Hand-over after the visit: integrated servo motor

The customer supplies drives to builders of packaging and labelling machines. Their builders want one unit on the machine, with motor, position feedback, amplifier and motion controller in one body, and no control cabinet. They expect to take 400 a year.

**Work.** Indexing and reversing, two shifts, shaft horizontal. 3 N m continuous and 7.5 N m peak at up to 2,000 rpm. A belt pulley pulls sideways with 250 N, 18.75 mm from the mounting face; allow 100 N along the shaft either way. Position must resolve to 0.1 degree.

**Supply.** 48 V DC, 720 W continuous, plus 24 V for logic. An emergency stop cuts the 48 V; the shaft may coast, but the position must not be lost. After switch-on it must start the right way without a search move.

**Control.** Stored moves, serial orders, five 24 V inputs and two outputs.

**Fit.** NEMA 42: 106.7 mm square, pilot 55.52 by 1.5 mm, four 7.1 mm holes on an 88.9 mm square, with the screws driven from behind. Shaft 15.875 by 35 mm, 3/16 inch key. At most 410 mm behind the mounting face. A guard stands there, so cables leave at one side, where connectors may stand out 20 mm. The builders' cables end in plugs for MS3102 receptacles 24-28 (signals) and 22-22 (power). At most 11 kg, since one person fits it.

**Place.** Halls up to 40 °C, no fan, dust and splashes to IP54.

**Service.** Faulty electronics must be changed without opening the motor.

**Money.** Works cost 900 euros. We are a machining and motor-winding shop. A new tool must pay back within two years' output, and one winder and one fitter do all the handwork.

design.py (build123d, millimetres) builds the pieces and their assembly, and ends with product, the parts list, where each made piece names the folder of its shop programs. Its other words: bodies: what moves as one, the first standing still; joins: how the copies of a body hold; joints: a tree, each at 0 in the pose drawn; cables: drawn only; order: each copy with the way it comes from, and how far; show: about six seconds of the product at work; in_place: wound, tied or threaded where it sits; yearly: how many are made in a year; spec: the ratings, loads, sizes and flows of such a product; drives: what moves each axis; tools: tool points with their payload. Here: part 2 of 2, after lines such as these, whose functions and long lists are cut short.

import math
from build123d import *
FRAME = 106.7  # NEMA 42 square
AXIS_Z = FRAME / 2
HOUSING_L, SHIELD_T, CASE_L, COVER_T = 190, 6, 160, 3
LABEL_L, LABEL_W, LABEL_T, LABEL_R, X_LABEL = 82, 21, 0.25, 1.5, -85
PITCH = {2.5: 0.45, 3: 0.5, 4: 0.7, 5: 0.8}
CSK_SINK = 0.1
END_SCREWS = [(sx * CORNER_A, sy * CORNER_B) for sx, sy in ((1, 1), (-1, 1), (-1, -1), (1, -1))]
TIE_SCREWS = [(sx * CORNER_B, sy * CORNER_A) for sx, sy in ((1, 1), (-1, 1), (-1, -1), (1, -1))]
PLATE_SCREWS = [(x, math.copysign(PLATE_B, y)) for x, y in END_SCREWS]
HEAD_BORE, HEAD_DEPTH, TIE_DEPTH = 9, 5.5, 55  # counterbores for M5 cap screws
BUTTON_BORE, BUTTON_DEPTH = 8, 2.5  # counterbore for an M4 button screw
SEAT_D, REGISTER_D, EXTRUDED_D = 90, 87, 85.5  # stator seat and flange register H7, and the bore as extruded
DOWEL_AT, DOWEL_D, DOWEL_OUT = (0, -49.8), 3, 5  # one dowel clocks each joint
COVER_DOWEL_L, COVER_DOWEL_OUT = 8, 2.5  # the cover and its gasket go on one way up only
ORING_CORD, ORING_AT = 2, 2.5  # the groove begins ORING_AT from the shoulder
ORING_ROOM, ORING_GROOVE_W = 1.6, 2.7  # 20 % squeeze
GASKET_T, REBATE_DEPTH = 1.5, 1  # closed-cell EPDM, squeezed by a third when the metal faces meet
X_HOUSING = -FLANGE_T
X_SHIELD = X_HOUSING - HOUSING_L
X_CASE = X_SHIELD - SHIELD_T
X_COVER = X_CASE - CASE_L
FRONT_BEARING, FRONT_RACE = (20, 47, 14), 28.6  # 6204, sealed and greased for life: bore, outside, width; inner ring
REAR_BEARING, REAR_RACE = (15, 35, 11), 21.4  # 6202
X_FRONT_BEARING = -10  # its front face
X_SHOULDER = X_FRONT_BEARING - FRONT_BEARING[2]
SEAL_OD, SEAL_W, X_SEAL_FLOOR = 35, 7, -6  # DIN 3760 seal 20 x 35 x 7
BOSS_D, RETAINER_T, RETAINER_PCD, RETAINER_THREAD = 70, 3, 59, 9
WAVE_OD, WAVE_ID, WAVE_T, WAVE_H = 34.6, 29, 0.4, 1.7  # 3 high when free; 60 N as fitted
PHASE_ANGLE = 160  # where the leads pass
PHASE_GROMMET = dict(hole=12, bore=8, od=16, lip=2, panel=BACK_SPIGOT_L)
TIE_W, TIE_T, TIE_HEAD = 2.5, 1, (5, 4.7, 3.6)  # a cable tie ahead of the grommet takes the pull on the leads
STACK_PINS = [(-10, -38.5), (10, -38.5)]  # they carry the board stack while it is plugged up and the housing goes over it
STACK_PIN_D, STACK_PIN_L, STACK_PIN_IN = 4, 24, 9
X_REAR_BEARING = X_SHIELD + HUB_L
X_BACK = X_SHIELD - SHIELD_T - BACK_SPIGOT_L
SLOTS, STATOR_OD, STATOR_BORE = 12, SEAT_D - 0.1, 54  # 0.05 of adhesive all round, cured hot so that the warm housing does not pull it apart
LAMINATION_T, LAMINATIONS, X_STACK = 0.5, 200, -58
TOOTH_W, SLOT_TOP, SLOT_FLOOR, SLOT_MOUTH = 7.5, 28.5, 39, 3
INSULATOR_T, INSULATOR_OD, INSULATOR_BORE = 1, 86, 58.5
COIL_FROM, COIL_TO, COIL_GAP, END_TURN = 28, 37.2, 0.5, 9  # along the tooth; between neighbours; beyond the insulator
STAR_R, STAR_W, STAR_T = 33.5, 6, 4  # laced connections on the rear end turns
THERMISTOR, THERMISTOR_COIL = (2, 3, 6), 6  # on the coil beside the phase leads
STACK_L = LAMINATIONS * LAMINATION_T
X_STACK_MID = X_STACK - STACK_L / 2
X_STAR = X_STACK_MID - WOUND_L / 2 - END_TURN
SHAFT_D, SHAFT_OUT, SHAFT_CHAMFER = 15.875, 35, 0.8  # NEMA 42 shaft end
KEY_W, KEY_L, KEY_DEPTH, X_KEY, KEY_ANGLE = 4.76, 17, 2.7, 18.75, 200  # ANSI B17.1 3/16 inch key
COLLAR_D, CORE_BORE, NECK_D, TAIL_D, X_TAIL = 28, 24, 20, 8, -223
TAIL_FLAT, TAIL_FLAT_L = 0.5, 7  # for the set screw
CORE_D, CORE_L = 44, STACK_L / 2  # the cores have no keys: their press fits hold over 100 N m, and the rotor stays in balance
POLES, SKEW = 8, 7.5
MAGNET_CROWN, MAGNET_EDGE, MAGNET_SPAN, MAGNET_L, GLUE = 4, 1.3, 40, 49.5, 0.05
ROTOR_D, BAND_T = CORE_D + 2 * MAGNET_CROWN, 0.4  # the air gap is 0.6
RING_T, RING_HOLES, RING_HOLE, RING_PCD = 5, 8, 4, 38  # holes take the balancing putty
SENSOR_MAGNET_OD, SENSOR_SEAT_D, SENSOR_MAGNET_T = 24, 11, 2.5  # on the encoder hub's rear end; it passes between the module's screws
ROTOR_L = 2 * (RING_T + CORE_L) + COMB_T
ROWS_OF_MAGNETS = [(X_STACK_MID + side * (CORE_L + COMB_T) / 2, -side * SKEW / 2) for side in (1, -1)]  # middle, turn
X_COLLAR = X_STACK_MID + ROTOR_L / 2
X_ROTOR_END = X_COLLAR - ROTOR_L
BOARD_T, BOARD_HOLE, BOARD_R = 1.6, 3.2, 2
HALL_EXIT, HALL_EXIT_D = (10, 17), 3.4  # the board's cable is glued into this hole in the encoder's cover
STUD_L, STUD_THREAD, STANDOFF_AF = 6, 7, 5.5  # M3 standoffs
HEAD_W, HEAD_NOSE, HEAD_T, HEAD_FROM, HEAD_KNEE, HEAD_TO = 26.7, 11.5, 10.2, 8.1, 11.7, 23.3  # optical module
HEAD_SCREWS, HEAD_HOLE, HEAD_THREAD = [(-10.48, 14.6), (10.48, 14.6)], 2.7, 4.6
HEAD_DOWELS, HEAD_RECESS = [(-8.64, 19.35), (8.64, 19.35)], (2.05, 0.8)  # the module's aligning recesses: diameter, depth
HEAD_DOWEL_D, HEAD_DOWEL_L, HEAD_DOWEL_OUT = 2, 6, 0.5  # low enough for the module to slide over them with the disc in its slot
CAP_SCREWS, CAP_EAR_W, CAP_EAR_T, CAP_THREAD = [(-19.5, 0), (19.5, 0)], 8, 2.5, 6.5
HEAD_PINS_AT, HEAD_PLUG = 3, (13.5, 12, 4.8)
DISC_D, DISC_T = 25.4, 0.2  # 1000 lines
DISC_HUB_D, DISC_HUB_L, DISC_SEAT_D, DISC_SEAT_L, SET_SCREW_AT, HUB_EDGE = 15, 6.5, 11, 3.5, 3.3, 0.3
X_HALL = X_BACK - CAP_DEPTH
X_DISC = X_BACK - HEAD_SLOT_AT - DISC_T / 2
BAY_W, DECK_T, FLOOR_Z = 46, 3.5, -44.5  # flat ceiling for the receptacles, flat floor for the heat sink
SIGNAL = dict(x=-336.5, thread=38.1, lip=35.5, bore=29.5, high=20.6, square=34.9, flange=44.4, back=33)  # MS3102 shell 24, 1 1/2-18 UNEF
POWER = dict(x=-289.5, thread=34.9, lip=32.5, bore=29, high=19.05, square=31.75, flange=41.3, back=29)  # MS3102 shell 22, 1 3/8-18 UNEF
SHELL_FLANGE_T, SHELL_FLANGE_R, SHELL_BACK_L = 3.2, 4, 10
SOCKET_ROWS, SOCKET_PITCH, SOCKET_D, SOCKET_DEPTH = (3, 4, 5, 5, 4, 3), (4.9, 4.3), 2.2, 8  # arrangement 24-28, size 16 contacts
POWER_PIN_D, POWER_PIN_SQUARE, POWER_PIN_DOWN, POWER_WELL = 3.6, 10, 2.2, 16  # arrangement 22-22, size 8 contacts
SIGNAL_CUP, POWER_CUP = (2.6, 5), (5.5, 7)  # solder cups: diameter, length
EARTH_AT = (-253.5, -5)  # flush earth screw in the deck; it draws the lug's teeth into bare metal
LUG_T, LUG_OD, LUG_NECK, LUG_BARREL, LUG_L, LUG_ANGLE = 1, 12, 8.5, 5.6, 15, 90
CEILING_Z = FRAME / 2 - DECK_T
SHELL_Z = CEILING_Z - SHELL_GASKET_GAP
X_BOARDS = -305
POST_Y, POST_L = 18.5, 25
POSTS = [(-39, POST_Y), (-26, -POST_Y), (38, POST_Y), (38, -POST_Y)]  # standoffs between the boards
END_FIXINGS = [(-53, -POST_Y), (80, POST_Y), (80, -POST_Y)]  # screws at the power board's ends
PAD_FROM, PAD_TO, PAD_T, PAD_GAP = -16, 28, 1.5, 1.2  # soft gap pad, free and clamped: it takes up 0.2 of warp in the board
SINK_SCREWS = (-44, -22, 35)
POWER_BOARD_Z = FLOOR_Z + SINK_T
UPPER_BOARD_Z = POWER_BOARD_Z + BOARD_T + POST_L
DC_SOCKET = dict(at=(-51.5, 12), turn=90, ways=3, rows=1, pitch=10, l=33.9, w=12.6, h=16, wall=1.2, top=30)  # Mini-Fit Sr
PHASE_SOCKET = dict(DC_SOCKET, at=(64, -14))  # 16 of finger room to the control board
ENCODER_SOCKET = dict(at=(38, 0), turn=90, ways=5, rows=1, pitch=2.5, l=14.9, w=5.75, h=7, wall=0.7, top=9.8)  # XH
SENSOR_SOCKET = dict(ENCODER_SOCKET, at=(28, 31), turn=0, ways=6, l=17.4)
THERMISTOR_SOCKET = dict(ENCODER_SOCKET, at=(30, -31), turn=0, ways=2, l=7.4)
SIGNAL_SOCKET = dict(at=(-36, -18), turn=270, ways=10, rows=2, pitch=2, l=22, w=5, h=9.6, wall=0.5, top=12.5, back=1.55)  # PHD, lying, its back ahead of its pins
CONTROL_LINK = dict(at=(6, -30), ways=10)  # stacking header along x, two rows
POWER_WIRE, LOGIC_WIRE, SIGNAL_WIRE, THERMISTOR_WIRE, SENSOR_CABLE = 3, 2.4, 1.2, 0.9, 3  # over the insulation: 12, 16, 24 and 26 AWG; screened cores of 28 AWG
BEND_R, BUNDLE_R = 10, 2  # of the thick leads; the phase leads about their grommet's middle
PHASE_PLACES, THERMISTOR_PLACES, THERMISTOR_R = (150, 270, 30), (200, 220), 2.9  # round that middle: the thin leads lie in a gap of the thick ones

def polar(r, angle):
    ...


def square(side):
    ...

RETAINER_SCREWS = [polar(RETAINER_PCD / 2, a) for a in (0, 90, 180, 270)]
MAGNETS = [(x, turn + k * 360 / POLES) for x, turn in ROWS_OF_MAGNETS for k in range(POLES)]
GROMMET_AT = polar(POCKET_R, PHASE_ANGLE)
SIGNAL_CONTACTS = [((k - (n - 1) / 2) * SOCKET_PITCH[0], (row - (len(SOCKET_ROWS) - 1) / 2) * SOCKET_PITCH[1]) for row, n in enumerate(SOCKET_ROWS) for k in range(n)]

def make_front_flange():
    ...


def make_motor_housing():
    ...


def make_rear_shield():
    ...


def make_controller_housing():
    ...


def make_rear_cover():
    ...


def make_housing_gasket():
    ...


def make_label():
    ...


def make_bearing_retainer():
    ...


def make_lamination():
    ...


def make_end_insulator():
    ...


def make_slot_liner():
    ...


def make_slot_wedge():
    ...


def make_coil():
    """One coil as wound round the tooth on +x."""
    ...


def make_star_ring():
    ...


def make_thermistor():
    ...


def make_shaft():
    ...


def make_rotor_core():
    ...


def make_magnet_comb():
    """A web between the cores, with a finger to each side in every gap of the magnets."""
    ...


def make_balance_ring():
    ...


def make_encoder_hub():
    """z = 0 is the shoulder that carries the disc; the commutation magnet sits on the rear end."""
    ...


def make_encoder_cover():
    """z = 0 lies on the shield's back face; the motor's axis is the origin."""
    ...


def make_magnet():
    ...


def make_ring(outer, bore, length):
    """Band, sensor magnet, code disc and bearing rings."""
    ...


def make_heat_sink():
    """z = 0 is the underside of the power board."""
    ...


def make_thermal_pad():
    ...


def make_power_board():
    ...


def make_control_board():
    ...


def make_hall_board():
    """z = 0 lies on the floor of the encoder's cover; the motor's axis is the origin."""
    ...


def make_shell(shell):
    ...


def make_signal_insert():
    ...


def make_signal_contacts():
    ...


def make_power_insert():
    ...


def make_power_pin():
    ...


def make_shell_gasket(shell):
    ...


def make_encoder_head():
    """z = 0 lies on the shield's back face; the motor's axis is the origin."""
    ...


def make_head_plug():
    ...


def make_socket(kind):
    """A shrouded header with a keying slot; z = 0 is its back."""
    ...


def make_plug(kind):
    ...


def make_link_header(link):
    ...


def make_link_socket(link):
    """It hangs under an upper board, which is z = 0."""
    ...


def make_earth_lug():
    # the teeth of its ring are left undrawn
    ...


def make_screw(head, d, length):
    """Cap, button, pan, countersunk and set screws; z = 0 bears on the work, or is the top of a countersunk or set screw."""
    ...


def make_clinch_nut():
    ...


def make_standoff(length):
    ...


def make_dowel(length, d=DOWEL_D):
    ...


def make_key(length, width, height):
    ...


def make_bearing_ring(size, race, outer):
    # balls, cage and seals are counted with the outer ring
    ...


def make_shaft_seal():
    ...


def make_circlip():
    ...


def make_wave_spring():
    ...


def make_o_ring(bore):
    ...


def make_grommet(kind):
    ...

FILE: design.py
def make_cable_tie(bundle):
    """Drawn tight round leads that run along y, with its tail cut flush."""
    r = bundle / 2
    with BuildPart() as tie:
        with Locations((-r - TIE_T / 2, 0, -r - TIE_HEAD[2] / 2)):
            Box(*TIE_HEAD)
            fillet(tie.edges().filter_by(Axis.Z), TIE_HEAD[0] / 5)
            fillet(tie.faces().sort_by(Axis.Z)[0].edges(), TIE_T / 3)
            Box(2 * TIE_T, TIE_W + 0.6, TIE_HEAD[2], mode=Mode.SUBTRACT)  # the slot for the tail
            Box(TIE_T, TIE_W, TIE_HEAD[2])
        with BuildSketch(Plane.XZ):  # the strap leaves the head sideways and comes back down into it
            Circle(r + TIE_T)
            Rectangle(r + TIE_T, r + TIE_T, align=Align.MAX)
            Circle(r, mode=Mode.SUBTRACT)
            Rectangle(r, r, align=Align.MAX, mode=Mode.SUBTRACT)
        extrude(amount=TIE_W / 2, both=True)
    return tie.part


# ---- Places
def on_axis(x, turn=0, at=(0, 0)):
    """On the motor's axis at station x, or beside it by at."""
    return Location(Plane((x, 0, AXIS_Z), x_dir=(0, 1, 0), z_dir=(1, 0, 0))) * Rot(Z=turn) * Pos(*at)


def from_rear(x, at=(0, 0)):
    return on_axis(x, at=at) * Rot(X=180)


def on_rotor(x, turn=0):
    return on_axis(x, KEY_ANGLE + turn)


def ahead_of(grommet, at):
    """Where a cable tie's head rests on a grommet's lip."""
    return on_axis(X_CASE + grommet["lip"] + TIE_HEAD[1] / 2, at=at) * Rot(Z=90) * Rot(X=90)


def in_keyway(x, floor):
    return on_rotor(x) * Location(Plane((floor, 0, 0), x_dir=(0, 0, 1), z_dir=(1, 0, 0)))


def on_board(z, at=(0, 0), turn=0):
    return Location((X_BOARDS + at[0], at[1], AXIS_Z + z), (0, 0, turn))


def on_socket(kind):
    place = on_board((POWER_BOARD_Z if kind in (DC_SOCKET, PHASE_SOCKET) else UPPER_BOARD_Z) + BOARD_T, kind["at"], kind["turn"])
    return place * Pos(0, kind["back"], kind["w"] / 2) * Rot(X=90) if "back" in kind else place


def on_deck(shell, at=(0, 0), z=SHELL_Z):
    return Location((shell["x"] + at[0], at[1], AXIS_Z + z))


def on_earth(below):
    return Location((*EARTH_AT, AXIS_Z + CEILING_Z - below))


if __name__ == "__main__":
    lamination, insulator, liner, wedge, coil = make_lamination(), make_end_insulator(), make_slot_liner(), make_slot_wedge(), make_coil()
    core, balance_ring, magnet = make_rotor_core(), make_balance_ring(), make_magnet()
    gasket, power_pin = make_housing_gasket(), make_power_pin()
    head_dowel, stack_pin, cap_screw = make_dowel(HEAD_DOWEL_L, HEAD_DOWEL_D), make_dowel(STACK_PIN_L, STACK_PIN_D), make_screw("pan", 3, 8)
    board_standoff = make_standoff(POST_L)
    flange_screw, shield_screw, tie_screw = make_screw("cap", 5, 16), make_screw("button", 4, 12), make_screw("cap", 5, 120)
    retainer_screw, cover_screw, sink_screw = make_screw("button", 4, 10), make_screw("flat", 4, 12), make_screw("flat", 4, 16)
    shell_screw, board_screw, head_screw = make_screw("button", 3, 8), make_screw("pan", 3, 6), make_screw("pan", 2.5, 14)
    slots, teeth = [(k + 0.5) * 360 / SLOTS for k in range(SLOTS)], [k * 360 / SLOTS for k in range(SLOTS)]
    x_rear_bearing = X_REAR_BEARING - REAR_BEARING[2]
    x_groove = ORING_AT + ORING_GROOVE_W / 2

    assembly = Compound(children=[
        on_axis(0) * make_front_flange(),  # Front flange-1
        on_axis(X_HOUSING) * make_motor_housing(),  # Motor housing-1
        on_axis(X_SHIELD) * make_rear_shield(),  # Rear shield-1
        on_axis(X_CASE) * make_controller_housing(),  # Controller housing-1
        on_axis(X_COVER) * make_rear_cover(),  # Rear cover-1
        Location((X_LABEL, 0, FRAME)) * make_label(),  # Label-1
        *[on_axis(x) * gasket for x in (X_CASE - GASKET_T, X_COVER)],  # Housing gasket
        on_axis(X_HOUSING - x_groove) * make_o_ring(REGISTER_D),  # Flange O-ring-1
        on_axis(X_SHIELD + x_groove) * make_o_ring(SEAT_D),  # Shield O-ring-1
        on_axis(X_HOUSING - DOWEL_OUT, at=DOWEL_AT) * make_dowel(2 * DOWEL_OUT),  # Flange dowel-1
        on_axis(X_SHIELD - SHIELD_T - DOWEL_OUT, at=DOWEL_AT) * make_dowel(SHIELD_T + 2 * DOWEL_OUT),  # Shield dowel-1
        on_axis(X_COVER - COVER_DOWEL_OUT, at=DOWEL_AT) * make_dowel(COVER_DOWEL_L),  # Cover dowel-1
        *[on_axis(-HEAD_DEPTH, at=at) * flange_screw for at in END_SCREWS],  # Flange screw
        *[from_rear(X_SHIELD - SHIELD_T + BUTTON_DEPTH, at) * shield_screw for at in PLATE_SCREWS],  # Shield screw
        *[from_rear(X_CASE - CASE_L + TIE_DEPTH, at) * tie_screw for at in TIE_SCREWS],  # Tie screw
        *[from_rear(X_COVER - COVER_T + CSK_SINK, at) * cover_screw for at in PLATE_SCREWS],  # Cover screw

        on_axis(X_SHOULDER) * make_bearing_ring(FRONT_BEARING, FRONT_RACE, True),  # Front bearing outer ring-1
        on_rotor(X_SHOULDER) * make_bearing_ring(FRONT_BEARING, FRONT_RACE, False),  # Front bearing inner ring-1
        on_axis(x_rear_bearing) * make_bearing_ring(REAR_BEARING, REAR_RACE, True),  # Rear bearing outer ring-1
        on_rotor(x_rear_bearing) * make_bearing_ring(REAR_BEARING, REAR_RACE, False),  # Rear bearing inner ring-1
        on_axis(X_SHOULDER - RETAINER_T) * make_bearing_retainer(),  # Bearing retainer-1
        *[from_rear(X_SHOULDER - RETAINER_T, at) * retainer_screw for at in RETAINER_SCREWS],  # Retainer screw
        on_rotor(X_FRONT_BEARING) * make_circlip(),  # Circlip-1
        from_rear(X_SEAL_FLOOR + SEAL_W) * make_shaft_seal(),  # Shaft seal-1
        on_axis(x_rear_bearing - WAVE_H) * make_wave_spring(),  # Wave spring-1

        *[on_axis(X_STACK - k * LAMINATION_T) * lamination for k in range(1, LAMINATIONS + 1)],  # Stator lamination
        *[on_axis(x) * insulator for x in (X_STACK, X_STACK - STACK_L - INSULATOR_T)],  # End insulator
        *[on_axis(X_STACK_MID, a) * liner for a in slots],  # Slot liner
        *[on_axis(X_STACK_MID, a) * Location(Plane.YZ.offset(SLOT_TOP)) * wedge for a in slots],  # Slot wedge
        *[on_axis(X_STACK_MID, a) * coil for a in teeth],  # Stator coil
        on_axis(X_STAR) * make_star_ring(),  # Winding connections-1
        on_axis(X_STAR + 1, teeth[THERMISTOR_COIL], (COIL_TO, 0)) * make_thermistor(),  # Winding thermistor-1

        on_rotor(0) * make_shaft(),  # Shaft-1
        in_keyway(X_KEY, SHAFT_D / 2 - KEY_DEPTH) * make_key(KEY_L, KEY_W, KEY_W),  # Output key-1
        *[on_rotor(x + CORE_L / 2) * core for x, _ in ROWS_OF_MAGNETS],  # Rotor core
        on_rotor(X_STACK_MID) * make_magnet_comb(),  # Magnet comb-1
        *[on_rotor(x, turn) * magnet for x, turn in MAGNETS],  # Rotor magnet
        *[on_rotor(x) * balance_ring for x in (X_COLLAR, X_ROTOR_END + RING_T)],  # Balance ring
        on_rotor(X_ROTOR_END) * make_ring(ROTOR_D + 2 * BAND_T, ROTOR_D, ROTOR_L),  # Magnet band-1
        on_rotor(X_DISC - DISC_HUB_L - SENSOR_MAGNET_T) * make_ring(SENSOR_MAGNET_OD, SENSOR_SEAT_D + 2 * GLUE, SENSOR_MAGNET_T),  # Commutation magnet-1

        on_axis(X_HALL) * make_hall_board(),  # Hall board-1
        on_axis(X_CASE, at=GROMMET_AT) * make_grommet(PHASE_GROMMET),  # Phase grommet-1
        ahead_of(PHASE_GROMMET, GROMMET_AT) * make_cable_tie(2 * BUNDLE_R + POWER_WIRE),  # Phase cable tie-1
        on_rotor(X_DISC) * make_encoder_hub(),  # Encoder hub-1
        on_rotor(X_DISC) * make_ring(DISC_D, DISC_SEAT_D + GLUE, DISC_T),  # Encoder disc-1
        on_rotor(X_DISC - SET_SCREW_AT) * Location(Plane.YZ.offset(TAIL_D / 2 - TAIL_FLAT + 4)) * make_screw("set", 3, 4),  # Set screw-1
        on_axis(X_BACK) * make_encoder_head(),  # Encoder head-1
        *[on_axis(X_BACK - HEAD_DOWEL_OUT, at=at) * head_dowel for at in HEAD_DOWELS],  # Encoder dowel
        *[from_rear(X_BACK - HEAD_T, at) * head_screw for at in HEAD_SCREWS],  # Encoder screw
        on_axis(X_BACK - HEAD_PINS_AT, at=(0, HEAD_TO)) * make_head_plug(),  # Encoder head plug-1
        on_axis(X_BACK) * make_encoder_cover(),  # Encoder cover-1
        *[from_rear(X_BACK - CAP_EAR_T, at) * cap_screw for at in CAP_SCREWS],  # Encoder cover screw

        on_deck(SIGNAL) * make_shell(SIGNAL),  # Signal receptacle shell-1
        on_deck(SIGNAL) * make_signal_insert(),  # Signal receptacle insert-1
        on_deck(SIGNAL) * make_signal_contacts(),  # Signal receptacle contacts-1
        on_deck(SIGNAL) * make_shell_gasket(SIGNAL),  # Signal receptacle gasket-1
        on_deck(POWER) * make_shell(POWER),  # Power receptacle shell-1
        on_deck(POWER) * make_power_insert(),  # Power receptacle insert-1
        *[on_deck(POWER, at) * power_pin for at in square(POWER_PIN_SQUARE)],  # Power receptacle pin
        on_deck(POWER) * make_shell_gasket(POWER),  # Power receptacle gasket-1
        *[on_deck(shell, at, FRAME / 2) * shell_screw for shell in (SIGNAL, POWER) for at in square(shell["square"])],  # Receptacle screw
        on_earth(CSK_SINK - DECK_T) * make_screw("flat", 4, 8),  # Earth screw-1
        on_earth(0) * Rot(Z=LUG_ANGLE) * make_earth_lug(),  # Earth lug-1
        on_earth(LUG_T) * Rot(X=180) * make_clinch_nut(),  # Earth nut-1

        *[from_rear(X_BACK + STACK_PIN_IN, at) * stack_pin for at in STACK_PINS],  # Stack pin
        on_board(POWER_BOARD_Z) * make_heat_sink(),  # Heat sink-1
        *[on_board(CSK_SINK - FRAME / 2, (x, 0)) * Rot(X=180) * sink_screw for x in SINK_SCREWS],  # Heat sink screw
        on_board(POWER_BOARD_Z - PAD_GAP, ((PAD_FROM + PAD_TO) / 2, 0)) * make_thermal_pad(),  # Thermal pad-1
        on_board(POWER_BOARD_Z) * make_power_board(),  # Power board-1
        on_board(UPPER_BOARD_Z) * make_control_board(),  # Control board-1
        *[on_board(POWER_BOARD_Z + BOARD_T, at) * board_standoff for at in POSTS],  # Board standoff
        *[on_board(UPPER_BOARD_Z + BOARD_T, at) * board_screw for at in POSTS],  # Board screw
        *[on_board(POWER_BOARD_Z + BOARD_T, at) * board_screw for at in END_FIXINGS],  # Power board screw
        on_board(POWER_BOARD_Z + BOARD_T, CONTROL_LINK["at"]) * make_link_header(CONTROL_LINK),  # Control link header-1
        on_board(UPPER_BOARD_Z, CONTROL_LINK["at"]) * make_link_socket(CONTROL_LINK),  # Control link socket-1
        on_socket(DC_SOCKET) * make_socket(DC_SOCKET),  # DC socket-1
        on_socket(DC_SOCKET) * make_plug(DC_SOCKET),  # DC plug-1
        on_socket(PHASE_SOCKET) * make_socket(PHASE_SOCKET),  # Phase socket-1
        on_socket(PHASE_SOCKET) * make_plug(PHASE_SOCKET),  # Phase plug-1
        on_socket(ENCODER_SOCKET) * make_socket(ENCODER_SOCKET),  # Encoder socket-1
        on_socket(ENCODER_SOCKET) * make_plug(ENCODER_SOCKET),  # Encoder plug-1
        on_socket(SENSOR_SOCKET) * make_socket(SENSOR_SOCKET),  # Sensor socket-1
        on_socket(SENSOR_SOCKET) * make_plug(SENSOR_SOCKET),  # Sensor plug-1
        on_socket(SIGNAL_SOCKET) * make_socket(SIGNAL_SOCKET),  # Signal socket-1
        on_socket(SIGNAL_SOCKET) * make_plug(SIGNAL_SOCKET),  # Signal plug-1
        on_socket(THERMISTOR_SOCKET) * make_socket(THERMISTOR_SOCKET),  # Thermistor socket-1
        on_socket(THERMISTOR_SOCKET) * make_plug(THERMISTOR_SOCKET),  # Thermistor plug-1
    ])


# ---- The product
def copies(name, count, first=1):
    return [f"{name}-{k}" for k in range(first, first + count)]


def made(name, material, finish, **more):
    return {name: {"folder": name.lower().replace(" ", "_"), "material": material, "finish": finish, **more}}


def bought(name, what, material=None, finish=None, grams=None, **more):
    return {name: {key: value for key, value in dict(bought=what, material=material, finish=finish, grams=grams, **more).items() if value is not None}}


def thread(male, d, pitch, start, end):
    return {"male": male, "d": d, "pitch": pitch, "from": list(start), "to": list(end)}


def shell_threads(shell):
    return [thread(False, 3, PITCH[3], (x, y, 0), (x, y, -SHELL_FLANGE_T)) for x, y in square(shell["square"])]


def standoff_threads(length):
    return [thread(True, 3, PITCH[3], (0, 0, 0), (0, 0, -STUD_L)), thread(False, 3, PITCH[3], (0, 0, length), (0, 0, length - min(STUD_L, length - 1)))]


def put(names, way, travel, **more):
    return {"put": [names] if isinstance(names, str) else names, "from": way, "travel": travel, **more}


FRONT, REAR, ABOVE, BELOW = [1, 0, 0], [-1, 0, 0], [0, 0, 1], [0, 0, -1]
OVER_KEY = [0, *polar(1, KEY_ANGLE)]
BLACK = "#1e2327 paint"
SIGNAL_NAME = "circular connector MS3102 24-28S, box receptacle, 24 sockets, 13 A, tapped flange"
POWER_NAME = "circular connector MS3102 22-22P, box receptacle, 4 pins, 46 A, tapped flange"
CABLE_TIE = "cable tie 2.5 x 100, nylon, 80 N"
LOCKED = ", with a locking patch"
SEALED = ", sealing screw with an O-ring under its head" + LOCKED  # each screw that pierces the controller's wall; the ring is left undrawn
SHIELD_PINS = ["Shield dowel-1", *copies("Encoder dowel", 2), *copies("Stack pin", 2)]
PLUGS = ("DC", "Phase", "Encoder", "Sensor", "Signal", "Thermistor")


def lead(d, colour, *points):
    """A lead through (x, y, height over the axis, direction)."""
    return {"d": d, "finish": f"{colour} plastic", "through": [["frame", [x, y, AXIS_Z + z], [c / math.hypot(*way) for c in way]] for x, y, z, way in points]}


def entry(kind, way=None, row=0):
    """Where a lead goes into a plug: one of its ways, or its middle."""
    place = on_socket(kind) * Pos(0 if way is None else (way - (kind["ways"] - 1) / 2) * kind["pitch"], (row - (kind["rows"] - 1) / 2) * kind["pitch"], kind["top"] - kind["wall"])
    return place.position.X, place.position.Y, place.position.Z - AXIS_Z, FRONT if "back" in kind else BELOW


def cup(shell, x, y):
    return shell["x"] + x, y, SHELL_Z - SHELL_FLANGE_T - SHELL_BACK_L - (POWER_CUP if shell is POWER else SIGNAL_CUP)[1], BELOW


def in_bundle(r, angle):
    """A lead's place in the phase grommet."""
    return [a + b for a, b in zip(GROMMET_AT, polar(r, angle))]


def phase_lead(k, colour):
    """From the winding through the grommet, and over an arch that lets its plug be lifted out."""
    (x, way_y, _, _), (y, z) = entry(PHASE_SOCKET, k), in_bundle(BUNDLE_R, PHASE_PLACES[k])
    aside, rise = way_y - y, 0.6 * BEND_R
    return lead(POWER_WIRE, colour, (X_STAR - STAR_T, *polar(STAR_R, PHASE_ANGLE + (0, 8, -8)[k]), REAR), (X_SHIELD, y, z, REAR), (X_LEADS, y, z, REAR),
                (x + BEND_R, y + 0.4 * aside, z + rise, (-1, 0.06 * aside, 0)), (x, way_y, z - rise, BELOW), entry(PHASE_SOCKET, k))


def thermistor_lead(k):
    """From the bead past the winding's connections, and with the phase leads through their grommet."""
    bead, (y, z) = polar(COIL_TO + 1, THERMISTOR_COIL * 360 / SLOTS + 2 * k - 1), in_bundle(THERMISTOR_R, THERMISTOR_PLACES[k])
    return lead(THERMISTOR_WIRE, "white", (X_STAR + 1, *bead, REAR), (X_STAR - STAR_T, *bead, REAR), (X_SHIELD, y, z, REAR), (X_LEADS, y, z, REAR),
                (X_LEADS - 2 * BEND_R, y - 1, z, REAR), (X_LEADS - 5 * BEND_R, y, z + BEND_R / 2, REAR), entry(THERMISTOR_SOCKET, k))


def supply_lead(d, colour, start, way, *points):
    """From the power receptacle over the control board, and down into the DC plug."""
    x, y, z, _ = entry(DC_SOCKET, way)
    return lead(d, colour, start, *points, (x + BEND_R + 1, y, z + BEND_R + 3, REAR), entry(DC_SOCKET, way))


def signal_lead(k, at):
    """Over the supply leads to the rear opening, and round a loop into the lying plug."""
    row = 1 - k % 2
    start, end = cup(SIGNAL, *at), entry(SIGNAL_SOCKET, SIGNAL_SOCKET["ways"] - 1 - k // 2, row)
    r = BEND_R - row * SIGNAL_SOCKET["pitch"]
    return lead(SIGNAL_WIRE, "white", start, (end[0] - r, end[1], end[2] + r, BELOW), end)


EARTH, PLUS_24, PLUS_48, ZERO_VOLT = [cup(POWER, *at) for at in square(POWER_PIN_SQUARE)]
LUG_Z, HEAD_X, HEAD_Z = CEILING_Z - LUG_BARREL / 2, X_BACK - HEAD_PINS_AT, HEAD_TO + HEAD_PLUG[1]
X_LEADS = X_BACK - PHASE_GROMMET["lip"]
WIRED_CONTACTS = [at for at in SIGNAL_CONTACTS if abs(at[0]) < 2 * SOCKET_PITCH[0]]  # four contacts are spare

# Rails
#   48 V, 15 A: outside supply with a 40 A fuse, power receptacle, red and black leads, DC plug, power board. Peak torque at full speed draws 36 A for seconds.
#     An outside contactor cuts it for the emergency stop, and the shaft coasts. At each reset a hot-swap switch charges the bus with 0.65 A; it opens at 60 A.
#     Braking returns 12 J and the load's energy to an outside shunt, set to 52 V, on the motor's side of contactor and fuse. It comes in the box: 1.5 ohm, 200 W.
#     Without that shunt a comparator shuts the bridge off at 56 V, whatever the processor does. The surge diode clamps at 87 V, and every part on the bus bears more.
#   12 V, 0.1 A: step-down from the 48 V on the power board, for the gate drivers; from it 3.3 V, 10 mA for the current amplifiers.
#   24 V, 0.15 A: outside logic supply, power receptacle, orange lead, DC plug, 0.5 A self-resetting fuse, stacking header, control board. It stays on in a stop, and may be plugged in live.
#     The black lead is the only return, so no motor current can take a thin one; the signal ground has 100 ohms in series.
#   5 V, 0.4 A: step-down on the control board; from it 3.3 V, 0.1 A for the processor.
# Motor, 13.5 A rms at rated and 34 A rms at peak torque: six-transistor bridge on the power board, which measures to 80 A; brown, black and grey leads, 50 A phase plug.
# Encoder, 5 V 55 mA: counter inputs of the control board; five-core cable between head plug and encoder plug.
# Hall latches, 5 V 10 mA: inputs of the control board; screened five-core cable from the Hall board to the sensor plug.
#   The angle between the Hall signals and the winding is measured at the final test and stored, and again whenever the encoder's cover has been off or the control board is new.
# Winding thermistor: input of the control board; its own two leads to the thermistor plug.
# RS-232, RS-485, two encoder line drivers, and through optocouplers five 24 V inputs (limits, home), two outputs and the enable input, which gates the bridge itself:
#   control board; twenty leads from signal plug to signal receptacle.
# Protective earth: green lead from the power receptacle to the earth screw. There is no brake and no fan.
CABLES = [
    *[phase_lead(k, colour) for k, colour in enumerate(("brown", "black", "grey"))],
    *[thermistor_lead(k) for k in range(2)],
    supply_lead(POWER_WIRE, "red", PLUS_48, 0, (-314, -1, 7, (-5, 1, 0))),
    supply_lead(POWER_WIRE, "black", ZERO_VOLT, 1, (-303, 5, 7, (-2, 1, 0))),
    supply_lead(LOGIC_WIRE, "orange", PLUS_24, 2, (-310, 14, 10, (-2, 1, 0))),
    lead(POWER_WIRE, "green", EARTH, (-273, 10, 18, (2, 1, 0)), (EARTH_AT[0], EARTH_AT[1] + LUG_L + BEND_R, LUG_Z - BEND_R, ABOVE),
         (EARTH_AT[0], EARTH_AT[1] + LUG_L, LUG_Z, (0, -1, 0)), (EARTH_AT[0], EARTH_AT[1] + LUG_NECK, LUG_Z, (0, -1, 0))),
    lead(SENSOR_CABLE, "grey", (HEAD_X, 0, HEAD_Z, ABOVE), (HEAD_X - BEND_R, 0, HEAD_Z + BEND_R, REAR), (-250, 0, 31, (-1, 0, -0.8)), entry(ENCODER_SOCKET)),
    lead(SENSOR_CABLE, "grey", (X_HALL, *HALL_EXIT, REAR), (X_HALL - BEND_R / 2, *HALL_EXIT, REAR), (-264, 31, 18, REAR), entry(SENSOR_SOCKET)),
    *[signal_lead(k, at) for k, at in enumerate(WIRED_CONTACTS)],
]

product = {
    "name": "Integrated servo motor, NEMA 42",
    "yearly": 400,
    "pieces": {
        **made("Front flange", "aluminium 6061-T6", BLACK),
        **made("Motor housing", "aluminium 6063-T6", BLACK),
        **made("Rear shield", "aluminium 6061-T6", BLACK),
        **made("Controller housing", "aluminium 6063-T6", BLACK),
        **made("Rear cover", "aluminium 5052-H32", BLACK),
        **made("Label", "PET", "#23292e plastic"),
        **made("Housing gasket", "foam", "black rubber"),
        **made("Bearing retainer", "structural steel S355", "zinc steel"),
        **made("Stator lamination", "electrical steel M400-50A", "steel"),
        **made("End insulator", "PET", "#e8e0c8 plastic"),
        **made("Slot liner", "PET", "#e8e0c8 plastic"),
        **made("Slot wedge", "PET", "#e8e0c8 plastic"),
        **made("Shaft", "alloy steel 42CrMo4", "bright steel"),
        **made("Rotor core", "steel C45", "steel"),
        **made("Magnet comb", "PA12", "white plastic"),
        **made("Balance ring", "aluminium 6061-T6", "aluminium"),
        **made("Encoder hub", "aluminium 6061-T6", "aluminium"),
        **made("Encoder cover", "PA12", "black plastic"),
        **made("Heat sink", "aluminium 6061-T6", "aluminium"),
        **made("Thermal pad", "silicone", "#8fa0b0 rubber"),
        **made("Power board", "FR4", "green"),
        **made("Control board", "FR4", "green"),
        **made("Hall board", "FR4", "green"),
        **bought("Stator coil", "enamelled copper winding wire 1.0, class 200, 28 turns", "copper", "copper", 50),
        **bought("Winding connections", "sleeved copper wire 4 mm2, laced and varnished", "copper", "#c9a063 plastic", 18),
        **bought("Winding thermistor", "NTC thermistor 10k, 200 C, epoxy bead with PTFE leads", "epoxy", "black plastic", 0.2),
        **bought("Rotor magnet", "arc magnet NdFeB N38SH, R22 x 40 deg x 49.5, 4 thick", "neodymium", "nickel", 19),
        **bought("Magnet band", "glass-fibre banding tape with epoxy, 0.2 thick", "glass fibre", "#b9b27a plastic", 14),
        **bought("Commutation magnet", "bonded ring magnet 24 x 11 x 2.5, 8 poles on its face", "bonded neodymium", "dark grey", 5),
        **bought("Front bearing outer ring", "BEARING 6204"), **bought("Front bearing inner ring", "BEARING 6204"),

        **bought("Rear bearing outer ring", "BEARING 6202"), **bought("Rear bearing inner ring", "BEARING 6202"),
        **bought("Circlip", "shaft circlip DIN 471 20 x 1.2, groove 19 x 1.3", "spring steel", "blackened spring steel", 1.3, flexible=True),
        **bought("Shaft seal", "rotary shaft seal 20 x 35 x 7, type A, nbr", "rubber", "black rubber", 10),
        **bought("Wave spring", "wave spring washer for bearing 6202, 34.6 x 29 x 0.4, 3 high, 60 N", "spring steel", "bright steel", 0.9, flexible=True),
        **bought("Flange O-ring", f"ORING {REGISTER_D - 2 * ORING_CORD}x{ORING_CORD}"), **bought("Shield O-ring", f"ORING {SEAT_D - 2 * ORING_CORD}x{ORING_CORD}"),
        **bought("Output key", "parallel key ANSI B17.1, 3/16 inch square, round ends, 17 long", "steel C45", "bright steel", 2.8),
        **bought("Phase grommet", "rubber grommet for a 12 mm hole, 12 x 8, 3 mm panel", "rubber", "black rubber", 1, flexible=True),
        **bought("Phase cable tie", CABLE_TIE, "PA66", "natural white nylon", 0.3, flexible=True),
        **bought("Encoder disc", "code disc 25.4, 1000 lines with index", "nickel", "nickel", 0.7),
        **bought("Encoder head", "optical encoder module, transmissive, 1000 lines with index, 5 V 55 mA", "polycarbonate", "black plastic", 4),
        **bought("Encoder head plug", "plug, 5 ways, 2.54 pitch, polarised", "PA66", "black plastic", 0.8),
        **bought("Signal receptacle shell", SIGNAL_NAME, "aluminium", "#2b2f29 paint", 36, threads=shell_threads(SIGNAL)),
        **bought("Signal receptacle insert", SIGNAL_NAME, "diallyl phthalate", "#2465c8 plastic", 32),
        **bought("Signal receptacle contacts", SIGNAL_NAME, "copper alloy", "silver", 5.4),
        **bought("Signal receptacle gasket", "flange gasket for shell size 24, 1 thick", "rubber CR", "black rubber", 1),
        **bought("Power receptacle shell", POWER_NAME, "aluminium", "#2b2f29 paint", 26, threads=shell_threads(POWER)),
        **bought("Power receptacle insert", POWER_NAME, "diallyl phthalate", "#16323f plastic", 17),
        **bought("Power receptacle pin", POWER_NAME, "copper alloy", "silver", 4),
        **bought("Power receptacle gasket", "flange gasket for shell size 22, 1 thick", "rubber CR", "black rubber", 1),
        **bought("DC socket", "board header Mini-Fit Sr 42819, 3 ways, 50 A", "PA66", "black plastic", 10),
        **bought("DC plug", "plug Mini-Fit Sr 42816, 3 ways, 50 A", "PA66", "black plastic", 12),
        **bought("Phase socket", "board header Mini-Fit Sr 42819, 3 ways, 50 A", "PA66", "black plastic", 10),
        **bought("Phase plug", "plug Mini-Fit Sr 42816, 3 ways, 50 A", "PA66", "black plastic", 12),
        **bought("Encoder socket", "board header JST B5B-XH-A, 5 ways, 3 A", "PA66", "white plastic", 0.5),
        **bought("Encoder plug", "plug JST XHP-5, 5 ways, 3 A", "PA66", "white plastic", 0.5),
        **bought("Sensor socket", "board header JST B6B-XH-A, 6 ways, 3 A", "PA66", "white plastic", 0.6),
        **bought("Sensor plug", "plug JST XHP-6, 6 ways, 3 A", "PA66", "white plastic", 0.6),
        **bought("Signal socket", "board header JST S20B-PHDSS, side entry, 20 ways, 3 A", "PA66", "white plastic", 1.5),
        **bought("Signal plug", "plug JST PHDR-20VS, 20 ways, 3 A", "PA66", "white plastic", 1.2),
        **bought("Thermistor socket", "board header JST B2B-XH-A, 2 ways, 3 A", "PA66", "white plastic", 0.3),
        **bought("Thermistor plug", "plug JST XHP-2, 2 ways, 3 A", "PA66", "white plastic", 0.3),
        **bought("Control link header", "board stacking pin header 2x10, 2.54 pitch, 16.5 high", "PBT", "black plastic", 2.6),
        **bought("Control link socket", "board stacking socket strip, 20 ways in two rows, 2.54 pitch", "PBT", "black plastic", 0.9),
        **bought("Earth lug", "crimp ring terminal with a toothed ring, 5.4 hole, bare, 4-6 mm2", "copper, tinned", "tin", 1.8),
        **bought("Board standoff", "male-female hexagon standoff M3 x 25 + 6, 5.5 across flats, brass", "brass", "brass", 5.6, threads=standoff_threads(POST_L)),
        **bought("Flange screw", "ISO4762 M5x16" + LOCKED), **bought("Shield screw", "ISO7380 M4x12" + LOCKED), **bought("Tie screw", "ISO4762 M5x120" + LOCKED),
        **bought("Retainer screw", "ISO7380 M4x10" + LOCKED), **bought("Cover screw", "ISO10642 M4x12" + LOCKED, finish="blackened steel"),
        **bought("Heat sink screw", "ISO10642 M4x16" + SEALED, finish="blackened steel"), **bought("Earth screw", "ISO10642 M4x8" + SEALED, finish=BLACK),
        **bought("Receptacle screw", "ISO7380 M3x8" + SEALED, finish="blackened steel"), **bought("Set screw", "ISO4026 M3x4" + LOCKED),
        **bought("Board screw", "ISO7045 M3x6" + LOCKED), **bought("Encoder screw", "ISO7045 M2.5x14" + LOCKED),
        **bought("Power board screw", "ISO7045 M3x6" + LOCKED), **bought("Encoder cover screw", "ISO7045 M3x8" + LOCKED),
        **bought("Flange dowel", "ISO2338 3x10"), **bought("Shield dowel", "ISO2338 3x16"), **bought("Cover dowel", "ISO2338 3x8"),
        **bought("Encoder dowel", "ISO2338 2x6"), **bought("Stack pin", "ISO2338 4x24"), **bought("Earth nut", "CLINCH M4"),
    },
    "bodies": {
        "frame": ["Front flange-1"],
        "rotor": ["Shaft-1", "Output key-1", *copies("Rotor core", 2), "Magnet comb-1", *copies("Rotor magnet", 2 * POLES), *copies("Balance ring", 2), "Magnet band-1",
                  "Commutation magnet-1", "Front bearing inner ring-1", "Rear bearing inner ring-1", "Circlip-1", "Encoder hub-1", "Encoder disc-1", "Set screw-1"],
    },
    "joins": [
        *[[a, b, "glue"] for a, b in zip(copies("Stator lamination", LAMINATIONS - 1), copies("Stator lamination", LAMINATIONS - 1, 2))],  # bonding varnish
        *[[f"Stator lamination-{k}", "Motor housing-1", "glue"] for k in (1, LAMINATIONS // 2, LAMINATIONS)],
        ["End insulator-1", "Stator lamination-1", "glue"], ["End insulator-2", f"Stator lamination-{LAMINATIONS}", "glue"],
        *[[a, b, "glue"] for name in ("Slot liner", "Slot wedge") for a, b in zip(copies(name, SLOTS), copies("Stator coil", SLOTS))],  # impregnating varnish
        *[[a, "End insulator-1", "glue"] for a in copies("Stator coil", SLOTS)],
        *[["Winding connections-1", a, "glue"] for a in copies("Stator coil", SLOTS)],  # the coils' ends are brazed in star, then laced and varnished
        ["Winding thermistor-1", f"Stator coil-{THERMISTOR_COIL + 1}", "glue"],
        *[[a, "Shaft-1", "press"] for a in (*copies("Rotor core", 2), *copies("Balance ring", 2), "Front bearing inner ring-1", "Rear bearing inner ring-1")],
        ["Output key-1", "Shaft-1", "press"],  # tapped into a close keyway, and drawn size on size
        ["Magnet comb-1", "Rotor core-1", "glue"],
        *[[a, f"Rotor core-{k // POLES + 1}", "glue"] for k, a in enumerate(copies("Rotor magnet", 2 * POLES))],
        *[["Magnet band-1", a, "tie"] for a in copies("Balance ring", 2)],  # wound and cured over magnets and rings; it keeps the warm rings from turning
        ["Commutation magnet-1", "Encoder hub-1", "glue"], ["Encoder disc-1", "Encoder hub-1", "glue"], ["Hall board-1", "Encoder cover-1", "glue"],
        ["Flange dowel-1", "Front flange-1", "press"], ["Cover dowel-1", "Controller housing-1", "press"], ["Earth nut-1", "Earth lug-1", "press"],
        *[[a, "Rear shield-1", "press"] for a in SHIELD_PINS],
        ["Shaft seal-1", "Front flange-1", "press"], ["Label-1", "Motor housing-1", "glue"], ["Thermal pad-1", "Heat sink-1", "glue"],
        ["Housing gasket-1", "Rear shield-1", "glue"], ["Housing gasket-2", "Rear cover-1", "glue"],  # adhesive backs
        ["Phase grommet-1", "Rear shield-1", "snap"],
        ["Encoder head plug-1", "Encoder head-1", "press"],  # held by its contacts' springs
        *[[f"{name} plug-1", f"{name} socket-1", "press"] for name in PLUGS],  # held by their contacts' springs and latches, and pulled by hand
        *[[f"{name} socket-1", f"{board} board-1", "solder"] for name, board in zip(PLUGS, ("Power", "Power", "Control", "Control", "Control", "Control"))],
        ["Control link header-1", "Power board-1", "solder"], ["Control link socket-1", "Control board-1", "solder"],
    ],
    "joints": [{"name": "shaft", "type": "hinge", "on": "frame", "moves": "rotor", "at": [0, 0, AXIS_Z], "axis": FRONT}],
    "drives": [{"joint": "shaft", "by": ["Stator coil-1", "Rotor magnet-1"], "rated": 3, "peak": 7.5, "speed": 12000, "brake": False}],
    "tools": [{"on": "Shaft-1", "at": [X_KEY, 0, AXIS_Z], "payload_kg": 25}],
    "cables": CABLES,
    "order": [
        {"group": "stator", "steps": [
            {"put": ["End insulator-1"]},
            *[put(name, REAR, 5) for name in copies("Stator lamination", LAMINATIONS)],
            put("End insulator-2", REAR, 5),
            put(copies("Slot liner", SLOTS), REAR, 110),
            {"put": copies("Stator coil", SLOTS), "in_place": "wound"},
            put(copies("Slot wedge", SLOTS), REAR, 115),
            {"put": ["Winding connections-1"], "in_place": "tied"},
            put("Winding thermistor-1", REAR, 20)]},
        {"group": "rotor", "steps": [
            {"put": ["Shaft-1"]},
            put("Balance ring-1", REAR, 175),
            put("Rotor core-1", REAR, 170), put("Magnet comb-1", REAR, 140), put("Rotor core-2", REAR, 120),
            put("Balance ring-2", REAR, 70),
            # after the pressing, which widens the cores, each magnet is laid straight down on its glue, between two fingers
            *[put(name, [0, *polar(1, KEY_ANGLE + turn)], 10) for name, (_, turn) in zip(copies("Rotor magnet", 2 * POLES), MAGNETS)],
            {"put": ["Magnet band-1"], "in_place": "wound"},
            put(["Rear bearing inner ring-1", "Rear bearing outer ring-1"], REAR, 40)]},
        {"group": "front end", "steps": [
            {"put": ["Front flange-1"]},
            put(["Front bearing inner ring-1", "Front bearing outer ring-1"], REAR, 20),
            put("Bearing retainer-1", REAR, 10), put(copies("Retainer screw", 4), REAR, 15),
            put("Flange O-ring-1", REAR, 20), put("Flange dowel-1", REAR, 20),
            put("@rotor", REAR, 70),
            put("Circlip-1", FRONT, 50), put("Shaft seal-1", FRONT, 45)]},
        {"group": "shield", "steps": [
            {"put": ["Rear shield-1"]},
            put(SHIELD_PINS, REAR, 20), put("Phase grommet-1", REAR, 10), put("Shield O-ring-1", FRONT, 15), put("Wave spring-1", FRONT, 20),
            {"put": ["Phase cable tie-1"], "in_place": "tied"}]},  # tied on the leads before these are threaded through
        {"group": "encoder wheel", "steps": [{"put": ["Encoder hub-1"]}, put("Encoder disc-1", FRONT, 10), put("Commutation magnet-1", REAR, 10)]},
        {"group": "encoder cover", "steps": [{"put": ["Encoder cover-1"]}, put("Hall board-1", FRONT, 20)]},
        {"group": "control board", "steps": [
            {"put": ["Control board-1"]}, put(["Encoder socket-1", "Sensor socket-1", "Thermistor socket-1", "Signal socket-1"], ABOVE, 10), put("Control link socket-1", BELOW, 10)]},
        {"group": "power board", "steps": [{"put": ["Power board-1"]}, put(["DC socket-1", "Phase socket-1", "Control link header-1"], ABOVE, 10)]},
        {"group": "board stack", "steps": [
            {"put": ["Heat sink-1"]}, put("Thermal pad-1", ABOVE, 10), put("@power board", ABOVE, 10),
            put(copies("Power board screw", len(END_FIXINGS)), ABOVE, 35), put(copies("Board standoff", len(POSTS)), ABOVE, 35),
            put("@control board", ABOVE, 20), put(copies("Board screw", len(POSTS)), ABOVE, 15)]},
        {"group": "earth lug", "steps": [{"put": ["Earth lug-1"]}, put("Earth nut-1", BELOW, 10)]},
        {"group": "signal receptacle", "steps": [
            {"put": ["Signal receptacle shell-1", "Signal receptacle insert-1", "Signal receptacle contacts-1"]}, put("Signal receptacle gasket-1", ABOVE, 25)]},
        {"group": "power receptacle", "steps": [
            {"put": ["Power receptacle shell-1", "Power receptacle insert-1", *copies("Power receptacle pin", 4)]}, put("Power receptacle gasket-1", ABOVE, 25)]},
        {"group": "controller housing", "steps": [  # the receptacles come with their leads on; the plugs wait outside the rear opening
            {"put": ["Controller housing-1"]},
            put("Cover dowel-1", REAR, 15),
            {"put": ["@power receptacle"], "path": [[0, 0, -30], [110, 0, 0]]},
            {"put": ["@signal receptacle"], "path": [[0, 0, -30], [-60, 0, 0]]},
            put(copies("Receptacle screw", 8), ABOVE, 25),
            {"put": ["@earth lug"], "path": [[0, 0, -10], [60, 0, 0]]},
            put("Earth screw-1", ABOVE, 20)]},
        {"group": "cover", "steps": [{"put": ["Rear cover-1"]}, put("Housing gasket-2", FRONT, 10)]},
        {"put": ["Motor housing-1"]},
        put("@stator", REAR, 160),
        put("@front end", FRONT, 215),
        put(copies("Flange screw", 4), FRONT, 25),
        put("@shield", REAR, 45),  # it slides along the phase and thermistor leads, whose crimped contacts then click into their plugs
        put(copies("Shield screw", 4), REAR, 20),
        put("@encoder wheel", REAR, 15),  # up to the shaft's shoulder, which puts the disc in the middle of the module's slot
        put("Set screw-1", OVER_KEY, 10),
        {"put": ["Encoder head-1"], "path": [[-HEAD_DOWEL_OUT - 0.05, 0, 0], [0, 0, 50]]},
        put(copies("Encoder screw", 2), REAR, 20),
        put("Encoder head plug-1", ABOVE, 35),
        put("@encoder cover", REAR, 20),
        put(copies("Encoder cover screw", 2), REAR, 25),
        put("Housing gasket-1", REAR, 25),
        put("@board stack", REAR, 25),  # the motor stands on its flange, so the stack stands on the shield until its screws are in
        put(["Phase plug-1", "Encoder plug-1", "Sensor plug-1", "Thermistor plug-1"], ABOVE, 16),
        put("@controller housing", REAR, 165),
        put(copies("Tie screw", 4), REAR, 180),
        put(copies("Heat sink screw", len(SINK_SCREWS)), BELOW, 20),
        {"put": ["DC plug-1"], "path": [[0, 0, 16], [-25, 0, 0]]},
        put("Signal plug-1", REAR, 30),
        put("@cover", REAR, 10),
        put(copies("Cover screw", 4), REAR, 20),
        put("Label-1", ABOVE, 10),
        put("Output key-1", OVER_KEY, 10),
    ],
    "show": [
        {"move": {"shaft": 120}, "seconds": 0.7}, {"move": {"shaft": 240}, "seconds": 0.7}, {"move": {"shaft": 360}, "seconds": 0.7},
        {"move": {"shaft": -360}, "seconds": 1.6}, {"move": {"shaft": 1080}, "seconds": 2.5, "steady": True},
    ],
    "spec": {
        "grams": 9000,
        "volts": 48, "watts": 720,
        "mates": [["Front flange-1", "NEMA 42"]],
        "loads": [{"joint": "shaft", "newton_metres": 7.5}, {"on": "Shaft-1", "newtons": 250, "way": BELOW, "at": [X_KEY, 0, AXIS_Z]}],
    },
}
